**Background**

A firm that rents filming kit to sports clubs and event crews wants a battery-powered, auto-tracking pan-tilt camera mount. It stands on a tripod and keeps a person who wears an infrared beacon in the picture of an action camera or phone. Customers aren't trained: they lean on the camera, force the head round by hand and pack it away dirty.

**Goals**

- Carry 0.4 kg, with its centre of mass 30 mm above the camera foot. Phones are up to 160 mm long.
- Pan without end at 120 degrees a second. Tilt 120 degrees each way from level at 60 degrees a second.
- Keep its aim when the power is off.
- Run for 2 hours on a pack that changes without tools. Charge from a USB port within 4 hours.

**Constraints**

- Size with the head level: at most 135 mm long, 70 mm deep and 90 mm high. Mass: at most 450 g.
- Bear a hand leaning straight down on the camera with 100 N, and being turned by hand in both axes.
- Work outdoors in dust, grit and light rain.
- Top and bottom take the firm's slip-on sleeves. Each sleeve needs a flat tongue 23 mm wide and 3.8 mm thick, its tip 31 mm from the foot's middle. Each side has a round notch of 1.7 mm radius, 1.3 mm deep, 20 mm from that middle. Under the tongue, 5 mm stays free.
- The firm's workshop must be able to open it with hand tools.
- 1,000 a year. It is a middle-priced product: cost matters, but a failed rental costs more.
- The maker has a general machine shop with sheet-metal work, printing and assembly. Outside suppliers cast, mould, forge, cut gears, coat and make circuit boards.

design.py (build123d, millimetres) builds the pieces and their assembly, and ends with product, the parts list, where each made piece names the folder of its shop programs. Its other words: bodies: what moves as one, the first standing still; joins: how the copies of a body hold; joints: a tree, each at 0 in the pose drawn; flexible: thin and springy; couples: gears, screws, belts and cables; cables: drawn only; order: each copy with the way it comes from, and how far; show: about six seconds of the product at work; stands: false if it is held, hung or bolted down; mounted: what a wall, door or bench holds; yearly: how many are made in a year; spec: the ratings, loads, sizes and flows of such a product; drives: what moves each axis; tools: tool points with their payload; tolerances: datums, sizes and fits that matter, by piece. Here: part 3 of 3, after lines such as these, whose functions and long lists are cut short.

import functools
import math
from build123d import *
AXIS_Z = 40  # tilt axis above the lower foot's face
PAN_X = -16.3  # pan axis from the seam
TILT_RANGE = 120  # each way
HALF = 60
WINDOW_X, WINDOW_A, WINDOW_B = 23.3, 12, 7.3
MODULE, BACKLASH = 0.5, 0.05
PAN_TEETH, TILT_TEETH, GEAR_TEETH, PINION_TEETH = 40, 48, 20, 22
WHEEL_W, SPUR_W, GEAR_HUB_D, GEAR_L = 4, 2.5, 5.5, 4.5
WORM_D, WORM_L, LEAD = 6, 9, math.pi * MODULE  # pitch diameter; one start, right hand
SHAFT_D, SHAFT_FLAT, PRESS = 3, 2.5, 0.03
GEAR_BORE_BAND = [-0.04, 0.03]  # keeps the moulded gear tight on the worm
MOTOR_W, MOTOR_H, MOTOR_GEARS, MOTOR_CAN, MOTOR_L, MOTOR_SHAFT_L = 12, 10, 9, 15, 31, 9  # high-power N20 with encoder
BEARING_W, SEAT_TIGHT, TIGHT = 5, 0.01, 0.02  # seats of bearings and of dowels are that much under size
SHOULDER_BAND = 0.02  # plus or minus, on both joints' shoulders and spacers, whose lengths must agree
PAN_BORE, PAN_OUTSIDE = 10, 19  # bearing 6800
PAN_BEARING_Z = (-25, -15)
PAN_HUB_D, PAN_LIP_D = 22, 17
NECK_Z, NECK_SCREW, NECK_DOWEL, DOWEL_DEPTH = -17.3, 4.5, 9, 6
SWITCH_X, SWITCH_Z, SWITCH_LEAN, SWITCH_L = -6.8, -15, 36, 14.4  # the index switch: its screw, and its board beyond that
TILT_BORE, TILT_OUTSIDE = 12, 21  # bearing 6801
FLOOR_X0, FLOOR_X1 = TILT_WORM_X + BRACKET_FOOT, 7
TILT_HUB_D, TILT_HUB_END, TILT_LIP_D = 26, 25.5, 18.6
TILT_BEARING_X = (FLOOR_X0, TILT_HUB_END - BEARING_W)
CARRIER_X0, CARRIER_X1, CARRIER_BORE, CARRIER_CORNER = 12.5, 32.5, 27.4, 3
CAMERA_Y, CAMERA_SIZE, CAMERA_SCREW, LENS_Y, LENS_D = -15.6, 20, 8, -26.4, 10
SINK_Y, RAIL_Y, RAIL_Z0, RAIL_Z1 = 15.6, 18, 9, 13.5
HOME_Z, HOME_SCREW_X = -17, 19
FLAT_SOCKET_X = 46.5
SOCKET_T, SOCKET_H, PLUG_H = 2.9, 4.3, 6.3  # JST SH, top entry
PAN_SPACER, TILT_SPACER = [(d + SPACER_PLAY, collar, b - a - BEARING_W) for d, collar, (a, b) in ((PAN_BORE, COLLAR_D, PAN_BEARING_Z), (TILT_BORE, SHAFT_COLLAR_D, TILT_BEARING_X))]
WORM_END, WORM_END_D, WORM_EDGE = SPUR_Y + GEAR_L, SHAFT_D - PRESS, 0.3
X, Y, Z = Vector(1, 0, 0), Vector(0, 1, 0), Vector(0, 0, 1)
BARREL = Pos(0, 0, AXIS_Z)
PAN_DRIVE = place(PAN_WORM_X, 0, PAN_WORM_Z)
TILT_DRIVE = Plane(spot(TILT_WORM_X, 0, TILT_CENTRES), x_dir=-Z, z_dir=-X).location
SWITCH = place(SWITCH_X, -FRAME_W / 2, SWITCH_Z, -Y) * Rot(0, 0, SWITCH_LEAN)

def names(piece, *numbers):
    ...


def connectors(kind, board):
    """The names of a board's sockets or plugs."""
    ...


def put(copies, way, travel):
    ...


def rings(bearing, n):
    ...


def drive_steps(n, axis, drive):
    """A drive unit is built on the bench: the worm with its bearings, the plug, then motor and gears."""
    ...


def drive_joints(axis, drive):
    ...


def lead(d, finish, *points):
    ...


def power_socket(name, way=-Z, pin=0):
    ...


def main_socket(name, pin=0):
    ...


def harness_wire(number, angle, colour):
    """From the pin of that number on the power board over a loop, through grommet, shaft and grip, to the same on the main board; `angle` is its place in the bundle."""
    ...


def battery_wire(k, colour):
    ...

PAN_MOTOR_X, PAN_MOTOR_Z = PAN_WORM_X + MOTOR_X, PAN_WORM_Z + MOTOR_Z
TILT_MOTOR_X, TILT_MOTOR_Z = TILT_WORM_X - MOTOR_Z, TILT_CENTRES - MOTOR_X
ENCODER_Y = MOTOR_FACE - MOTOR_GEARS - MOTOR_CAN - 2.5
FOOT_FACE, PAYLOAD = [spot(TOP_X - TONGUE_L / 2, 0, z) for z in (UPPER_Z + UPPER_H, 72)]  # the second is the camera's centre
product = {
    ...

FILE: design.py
    "bodies": {
        "foot": ["Lower foot-1", "Foot screw, thread lock-1", "Pan seal-1", "Pan spindle-1", *names("Pan bearing inner ring", 1, 2), "Pan spacer-1", "Pan wheel-1", "Index plate-1", "Index magnet-1",
                 "Pan friction washer-1", "Pan clutch plate-1", "Pan disc spring-1", "Pan clutch nut, thread lock-1"],
        "base": [
            "Frame-1", "Base housing-1", "Seam hub-1", "Harness grommet-1", "Home vane-1", "Pan gearmotor-1", "Tilt gearmotor-1", "Pan index switch-1", "Switch screw-1",
            "Battery bay-1", "Contact block-1", *names("Battery contact", 1, 2, 3), "Power board-1", "Battery case-1", "Battery cells-1", "Battery cap-1",
            *[copy for piece in ("Worm bearing outer ring", "Bracket dowel", "Motor screw, thread lock") for copy in names(piece, 1, 2, 3, 4)],
            *connectors("Socket", "Power board-1"), *connectors("Plug", "Power board-1"),
            *[copy for piece in ("Pan bearing outer ring", "Tilt bearing outer ring", "Frame dowel", "Frame screw, thread lock", "Motor bracket", "Bearing plug", "Pan bracket screw, thread lock",
                                 "Tilt bracket screw, thread lock", "Bay screw", "Power board screw", "Housing screw") for copy in names(piece, 1, 2)]],
        "head": [
            "Head carrier-1", "Head housing-1", "Tilt shaft-1", "Harness bush-1", "Harness grip-1", "Tilt spacer-1", "Tilt wheel-1", "Tilt friction washer-1", "Tilt clutch plate-1",
            "Tilt disc spring-1", "Tilt clutch nut, thread lock-1", "Stop pin-1", "Tilt home switch-1", "Switch screw-2",
            "Tracking camera-1", "Main board-1", "Processor-1", "Heat pad-1", "Housing screw-3", "Upper foot-1", "Rear cover-1", "Button-1", "Port cap-1", "Light gasket-1", "Window-1", "Light pipe-1",
            *names("Flange screw, thread lock", 1, 2, 3), "Flat cable socket-1", *connectors("Socket", "Main board-1"), *connectors("Plug", "Main board-1"),
            *[copy for piece in ("Tilt bearing inner ring", "Camera screw", "Main board screw", "Tang screw, thread lock", "Cover screw") for copy in names(piece, 1, 2)]],
        "pan worm": ["Worm-1", "Worm gear-1", *names("Worm bearing inner ring", 1, 2)],
        "tilt worm": ["Worm-2", "Worm gear-2", *names("Worm bearing inner ring", 3, 4)],
        "pan motor": ["Pan gearmotor shaft-1", "Motor pinion-1", "Pinion screw, thread lock-1"],
        "tilt motor": ["Tilt gearmotor shaft-1", "Motor pinion-2", "Pinion screw, thread lock-2"],
    },
    "joins": [
        # The bearings' press is light, to spare their play; shoulders, plugs and the clutch nuts hold them endwise.
        *[[f"{piece}-{n}", holder, "press"] for piece, holder in (("Pan bearing outer ring", "Frame-1"), ("Tilt bearing outer ring", "Seam hub-1"), ("Frame dowel", "Seam hub-1")) for n in (1, 2)],
        *[[f"Worm bearing inner ring-{n}", f"Worm-{(n + 1) // 2}", "press"] for n in (1, 2, 3, 4)],
        *[[f"Bracket dowel-{n}", "Frame-1" if n < 3 else "Seam hub-1", "press"] for n in (1, 2, 3, 4)],
        *[[f"Worm gear-{n}", f"Worm-{n}", "press"] for n in (1, 2)],
        ["Home vane-1", "Seam hub-1", "press"],
        ["Stop pin-1", "Head carrier-1", "press"],
        ["Index magnet-1", "Index plate-1", "glue"],
        ["Contact block-1", "Battery bay-1", "glue"],
        *[[pin, "Contact block-1", "press"] for pin in names("Battery contact", 1, 2, 3)],  # they come fitted
        ["Harness bush-1", "Tilt shaft-1", "press"],
        ["Harness grip-1", "Tilt shaft-1", "press"],
        ["Harness grommet-1", "Power board-1", "press"],
        ["Battery cells-1", "Battery case-1", "glue"],
        ["Battery cap-1", "Battery case-1", "glue"],  # methacrylate, in the stepped lap
        ["Battery case-1", "Base housing-1", "snap"],  # a fingernail frees the latch
        ["Processor-1", "Main board-1", "solder"],
        ["Flat cable socket-1", "Main board-1", "solder"],
        *[join for board in ("Power board-1", "Main board-1") for socket, plug in zip(connectors("Socket", board), connectors("Plug", board))
          for join in ([socket, board, "solder"], [plug, socket, "press"])],  # the plugs have a friction lock and pull out by hand
        ["Heat pad-1", "Processor-1", "glue"],  # self-adhesive, as is the light gasket
        ["Button-1", "Rear cover-1", "press"],
        ["Port cap-1", "Rear cover-1", "press"],  # a soft bung that a fingernail lifts out
        ["Light gasket-1", "Window-1", "glue"],  # so that it leaves with the head housing
        ["Window-1", "Head housing-1", "glue"],
        ["Light pipe-1", "Head housing-1", "glue"],  # clear epoxy, in the wall and in the rib's notch
    ],
    "joints": [
        {"name": "pan", "type": "hinge", "on": "foot", "moves": "base", "at": [PAN_X, 0, 0], "axis": [0, 0, 1]},  # endless: no wire crosses it
        {"name": "tilt", "type": "hinge", "on": "base", "moves": "head", "at": [0, 0, AXIS_Z], "axis": [1, 0, 0], "range": [-TILT_RANGE, TILT_RANGE]},
        *drive_joints("pan", PAN_DRIVE),
        *drive_joints("tilt", TILT_DRIVE),
    ],
    "couples": [
        {"follows": "pan worm", "drive": "pan", "ratio": -PAN_TEETH, "between": ["Worm-1", "Pan wheel-1"]},
        {"follows": "tilt worm", "drive": "tilt", "ratio": -TILT_TEETH, "between": ["Worm-2", "Tilt wheel-1"]},
        {"follows": "pan motor", "drive": "pan worm", "ratio": -GEAR_TEETH / PINION_TEETH, "between": ["Motor pinion-1", "Worm gear-1"]},
        {"follows": "tilt motor", "drive": "tilt worm", "ratio": -GEAR_TEETH / PINION_TEETH, "between": ["Motor pinion-2", "Worm gear-2"]},
    ],
    # 1,090:1 and 2,180:1. Spur gears and greased worm pass 40%, and hold without power. The bridges' duty is limited to give the motors 6 V.
    # Pan: the motor's rating gives 0.2 N m; the seal drags 0.05, and 0.12 after a rest. Tilt: it gives 0.37 N m; the camera asks 0.283, and no seal rubs.
    "drives": [
        {"joint": "pan", "by": ["Pan gearmotor-1", "Pan gearmotor shaft-1"], "rated": 0.15, "peak": 0.3, "speed": 120, "brake": False},
        {"joint": "tilt", "by": ["Tilt gearmotor-1", "Tilt gearmotor shaft-1"], "rated": 0.35, "peak": 0.5, "speed": 60, "brake": False},
    ],
    "tools": [{"on": "Upper foot-1", "at": PAYLOAD, "payload_kg": 0.4}],
    # Rails: 7.4 V, 2 A at most, from the pack through contacts, fuse and reverse-polarity switch; 3.3 V, 50 mA, from the power board's regulator;
    # on the main board 3.3 V, 0.3 A, from a step-down converter, and 1.1 V from the processor's own regulator.
    # Charging: 5 V, 0.5 A, from the USB port; the main board's charger steps it up to 8.4 V, 0.26 A, and feeds the pack through the harness.
    # The encoders' 3.3 V is switched off while the mount sleeps.
    # Pan motor: bridge B of the DRV8833, chopped at 0.9 A; its encoder: motion controller; both by the pan lead.
    # Tilt motor: bridge A, chopped at 0.9 A; its encoder: motion controller; both by the tilt lead.
    # Pan index switch: motion controller, by its lead. Tilt home switch and camera: processor, by their lead and flat cable.
    # Button: on the main board, but wired only through the harness to the motion controller, which is always on and puts both bridges to sleep; so do its watchdog, a stall and a low pack.
    # Harness: six wires for 7.4 V, ground, a serial line, the pack's thermistor, button and enable. It twists between the power board's grommet and the grip at the tilt shaft's far end.
    # Its plug on the power board is seven-way, with the last cavity empty, so that it can't change places with a motor's; the one on the main board is six-way, to pass the shaft.
    # Plus and minus of the pack have two wires each, drawn as one; the ribbons of motors, switches and camera are drawn as round strands of their thickness
    "cables": [
        *[battery_wire(k, f"{colour} plastic") for k, colour in ((-1, "red"), (0, "white"), (1, "black"))],
        lead(0.8, "grey plastic", ("base", (PAN_MOTOR_X, ENCODER_Y, PAN_MOTOR_Z + MOTOR_H / 2), Z), ("base", (-25, -18.8, 14), (3, -1, 6)), ("base", (-20.5, -16, 20), (5, 4, 3)),
             ("base", (-19, -10.5, 23.5), (-1, 1, 1)), power_socket("pan")),
        lead(0.8, "grey plastic", ("base", (TILT_MOTOR_X - MOTOR_H / 2, -ENCODER_Y, TILT_MOTOR_Z + 4), -X), ("base", (-21, 14.5, 20), (1, -6, 7)), ("base", (-23, 11, 23.5), (-8, -3, 1)), power_socket("tilt")),
        lead(0.8, "white plastic", ("base", (SWITCH * Pos(0, SWITCH_L, 0.5)).position - BARREL.position, Plane(SWITCH).y_dir), ("base", (-18.4, -7.3, 6), (0, 0.3, 1)), ("base", (-18.4, -7.3, 16), Z),
             ("base", (-19, 1, 23.5), (-0.5, 1, 0.3)), ("base", (-27.5, 3.7, 24), -X), power_socket("index")),
        *[harness_wire(number, angle, f"{colour} plastic") for number, (angle, colour) in enumerate(((255, "red"), (315, "black"), (195, "yellow"), (15, "white"), (135, "green"), (75, "blue")), 1)],
        lead(0.3, "#c8862a plastic", ("head", (WINDOW_X + CAMERA_SIZE / 2 - 0.25, CAMERA_Y - 1.6, 0), X), ("head", (FLAT_SOCKET_X, -4, 0), Y), ("head", (FLAT_SOCKET_X, RAIL_Y - SOCKET_H, 0), Y)),
        lead(0.8, "white plastic", ("head", (CARRIER_X0 + 3, 1, HOME_Z - 4.5), X), ("head", (25, 9, -21.5), (1, 0.6, 0)), ("head", (31, 11.5, -21), X), ("head", (37.5, 7, -13), Z), main_socket("home")),
    ],
    "order": [
        {"put": ["Frame-1"]},
        put(rings("Pan", 1), -Z, 8),
        put(["Pan spindle-1"], -Z, 27),
        put(["Pan spacer-1"], Z, 20),
        put(rings("Pan", 2), Z, 15),
        put(["Pan wheel-1"], Z, 10),  # the wheels and friction washers are greased as they go on
        put(["Pan friction washer-1"], Z, 7),
        put(["Pan clutch plate-1"], Z, 6),
        put(["Pan disc spring-1"], Z, 5),
        {"group": "index", "steps": [{"put": ["Index plate-1"]}, put(["Index magnet-1"], Z, 5)]},
        put(["@index"], Z, 5),
        put(["Pan clutch nut, thread lock-1"], Z, 5),  # each clutch nut is set to its slip torque
        drive_steps(1, "pan", PAN_DRIVE),
        put(["@pan drive"], -X, 30),
        put(names("Bracket dowel", 1, 2), -Z, 15),  # each drive slides into mesh, and its dowels set the centres
        put(names("Pan bracket screw, thread lock", 1, 2), -Z, 15),
        put(["Pan index switch-1"], -Y, 8),
        put(["Switch screw-1"], -Y, 8),
        {"group": "bay", "steps": [{"put": ["Battery bay-1"]}, put(["Contact block-1", *names("Battery contact", 1, 2, 3)], -X, 10)]},
        put(["@bay"], -X, 22),
        put(names("Bay screw", 1, 2), -X, 15),
        {"group": "power board", "steps": [{"put": ["Power board-1"]}, put(connectors("Socket", "Power board-1"), Z, 5)]},
        put(["@power board"], Z, 20),
        put(names("Power board screw", 1, 2), Z, 10),
        put(["Harness grommet-1"], X, 8),  # with the finished harness in it
        drive_steps(2, "tilt", TILT_DRIVE),
        {"group": "tilt joint", "steps": [
            {"put": ["Seam hub-1"]},
            put(rings("Tilt", 1), -X, 15),
            put(["Tilt spacer-1"], X, 20),
            put(rings("Tilt", 2), X, 8),
            put(["Home vane-1", *names("Frame dowel", 1, 2)], X, 12),
            put(["Tilt shaft-1"], X, 34),
            put(["Tilt wheel-1"], -X, 12),
            put(["Tilt friction washer-1"], -X, 8),
            put(["Tilt clutch plate-1"], -X, 8),
            put(["Tilt disc spring-1"], -X, 8),
            put(["Tilt clutch nut, thread lock-1"], -X, 6),
            {"put": ["@tilt drive"], "path": [[-WHEEL_W / 2, WHEEL_W / 2 * MODULE / WORM_D, 0], [-12, 0, 0]]},  # along the wheel's teeth
            put(names("Bracket dowel", 3, 4), X, 8),
            put(names("Tilt bracket screw, thread lock", 1, 2), X, 8)]},
        put(["@tilt joint"], X, 30),  # the harness's six-way plug goes through the shaft; sleeve and grip are then slipped over its wires
        put(names("Frame screw, thread lock", 1, 2), X, 12),
        put(["Harness bush-1"], X, 40),
        put(["Harness grip-1"], X, 8),
        put(connectors("Plug", "Power board-1"), Z, 8),
        {"group": "main board", "steps": [{"put": ["Main board-1"]}, put(["Processor-1", "Flat cable socket-1", *connectors("Socket", "Main board-1")], -Y, 5), put(["Heat pad-1"], -Y, 5)]},
        {"group": "carrier", "steps": [
            {"put": ["Head carrier-1"]},
            put(["Stop pin-1"], -X, 10),
            put(["Tilt home switch-1"], -Z, 10),
            put(["Switch screw-2"], -Z, 10),
            put(["Tracking camera-1"], -Y, 10),
            put(names("Camera screw", 1, 2), -Y, 15),
            put(["@main board"], Y, 10),
            put(names("Main board screw", 1, 2), Y, 8)]},
        put(["@carrier"], X, 30),
        put(names("Flange screw, thread lock", 1, 2, 3), X, 25),
        put(connectors("Plug", "Main board-1"), -Y, 5),
        {"group": "head shell", "steps": [{"put": ["Head housing-1"]}, put(["Light pipe-1"], -Y, 48)]},
        put(["@head shell"], X, 55),
        put(["Housing screw-3"], -Z, 10),
        put(["Upper foot-1"], Z, 22),
        put(names("Tang screw, thread lock", 1, 2), Y, 35),  # the foot is held down on its seat meanwhile
        {"group": "cover", "steps": [{"put": ["Rear cover-1"]}, put(["Button-1"], -Y, 15)]},
        put(["@cover"], Y, 18),
        put(names("Cover screw", 1, 2), Y, 14),
        put(["Port cap-1"], Y, 8),
        {"group": "window", "steps": [{"put": ["Window-1"]}, put(["Light gasket-1"], Y, 5)]},
        put(["@window"], -Y, 8),
        put(["Base housing-1"], -X, 52),
        put(names("Housing screw", 1, 2), -Z, 10),
        {"group": "lower foot", "steps": [{"put": ["Lower foot-1"]}, put(["Pan seal-1"], Z, 8)]},
        put(["@lower foot"], -Z, 10),
        put(["Foot screw, thread lock-1"], -Z, 22),
        {"group": "pack", "steps": [{"put": ["Battery case-1"]}, put(["Battery cells-1"], Y, 47), put(["Battery cap-1"], Y, 14)]},
        put(["@pack"], Y, 48),
    ],
    "show": [
        {"move": {"pan": -50, "tilt": 15}, "seconds": 0.8},
        {"move": {"pan": 20, "tilt": -60}, "seconds": 1.4},
        {"move": {"pan": 110, "tilt": 65}, "seconds": 2.1},
        {"move": {"pan": 360, "tilt": 0}, "seconds": 2.2},
    ],
    "tolerances": {
        "Seam hub": {"general": "ISO 2768-mK", "datums": [[FLOOR_X0, 0, 20], [TILT_BEARING_X[1] + BEARING_W / 2, 0, (TILT_OUTSIDE - SEAT_TIGHT) / 2]],
                     "features": [{"at": [TILT_BEARING_X[1] + BEARING_W / 2, 0, (TILT_OUTSIDE - SEAT_TIGHT) / 2], "size": "JS7", "ra": 0.8},
                                  *[{"at": [x, 0, (TILT_OUTSIDE + TILT_LIP_D) / 4], "place": SHOULDER_BAND} for x in (TILT_BEARING_X[0] + BEARING_W, TILT_BEARING_X[1])]]},
        "Frame": {"general": "ISO 2768-mK", "datums": [[FLOOR_X0, 0, NECK_Z], [PAN_X + (PAN_OUTSIDE - SEAT_TIGHT) / 2, 0, PAN_BEARING_Z[0] + BEARING_W / 2], [PAN_X + (PAN_HUB_D + PAN_OUTSIDE) / 4, 0, PAN_BEARING_Z[0]]],
                  "features": [{"at": [PAN_X + (PAN_OUTSIDE - SEAT_TIGHT) / 2, 0, PAN_BEARING_Z[0] + BEARING_W / 2], "size": "JS7", "ra": 0.8},
                               *[{"at": [PAN_X + (PAN_OUTSIDE + PAN_LIP_D) / 4, 0, z], "place": SHOULDER_BAND} for z in (PAN_BEARING_Z[0] + BEARING_W, PAN_BEARING_Z[1])]]},
        **{name: {"general": "ISO 2768-mK", "features": [{"at": [(inside + outside) / 4, 0, length], "place": SHOULDER_BAND}]}
           for name, (inside, outside, length) in (("Pan spacer", PAN_SPACER), ("Tilt spacer", TILT_SPACER))},
        "Worm gear": {"features": [{"at": [PRESS - WORM_END_D / 2, 0, GEAR_L / 2], "size": GEAR_BORE_BAND}]},
        "Tilt shaft": {"general": "ISO 2768-fH", "features": [{"at": [TILT_BEARING_X[1], 0, TILT_BORE / 2], "size": "js6", "ra": 0.8}]},
        "Pan spindle": {"general": "ISO 2768-fH", "features": [{"at": [0, PAN_BORE / 2, PAN_BEARING_Z[1]], "size": "js6", "ra": 0.8}]},
    },
    "stands": False,
    "mounted": ["Lower foot-1"],  # in the tripod's sleeve
    "spec": {
        "size": [2 * HALF, None, 82], "volts": 7.4, "watts": 2.9, "run_hours": 2,
        "grams": 340,
        "loads": [{"on": "Upper foot-1", "newtons": 100, "way": [0, 0, -1], "at": FOOT_FACE}],  # a hand that leans on the camera
    },
}
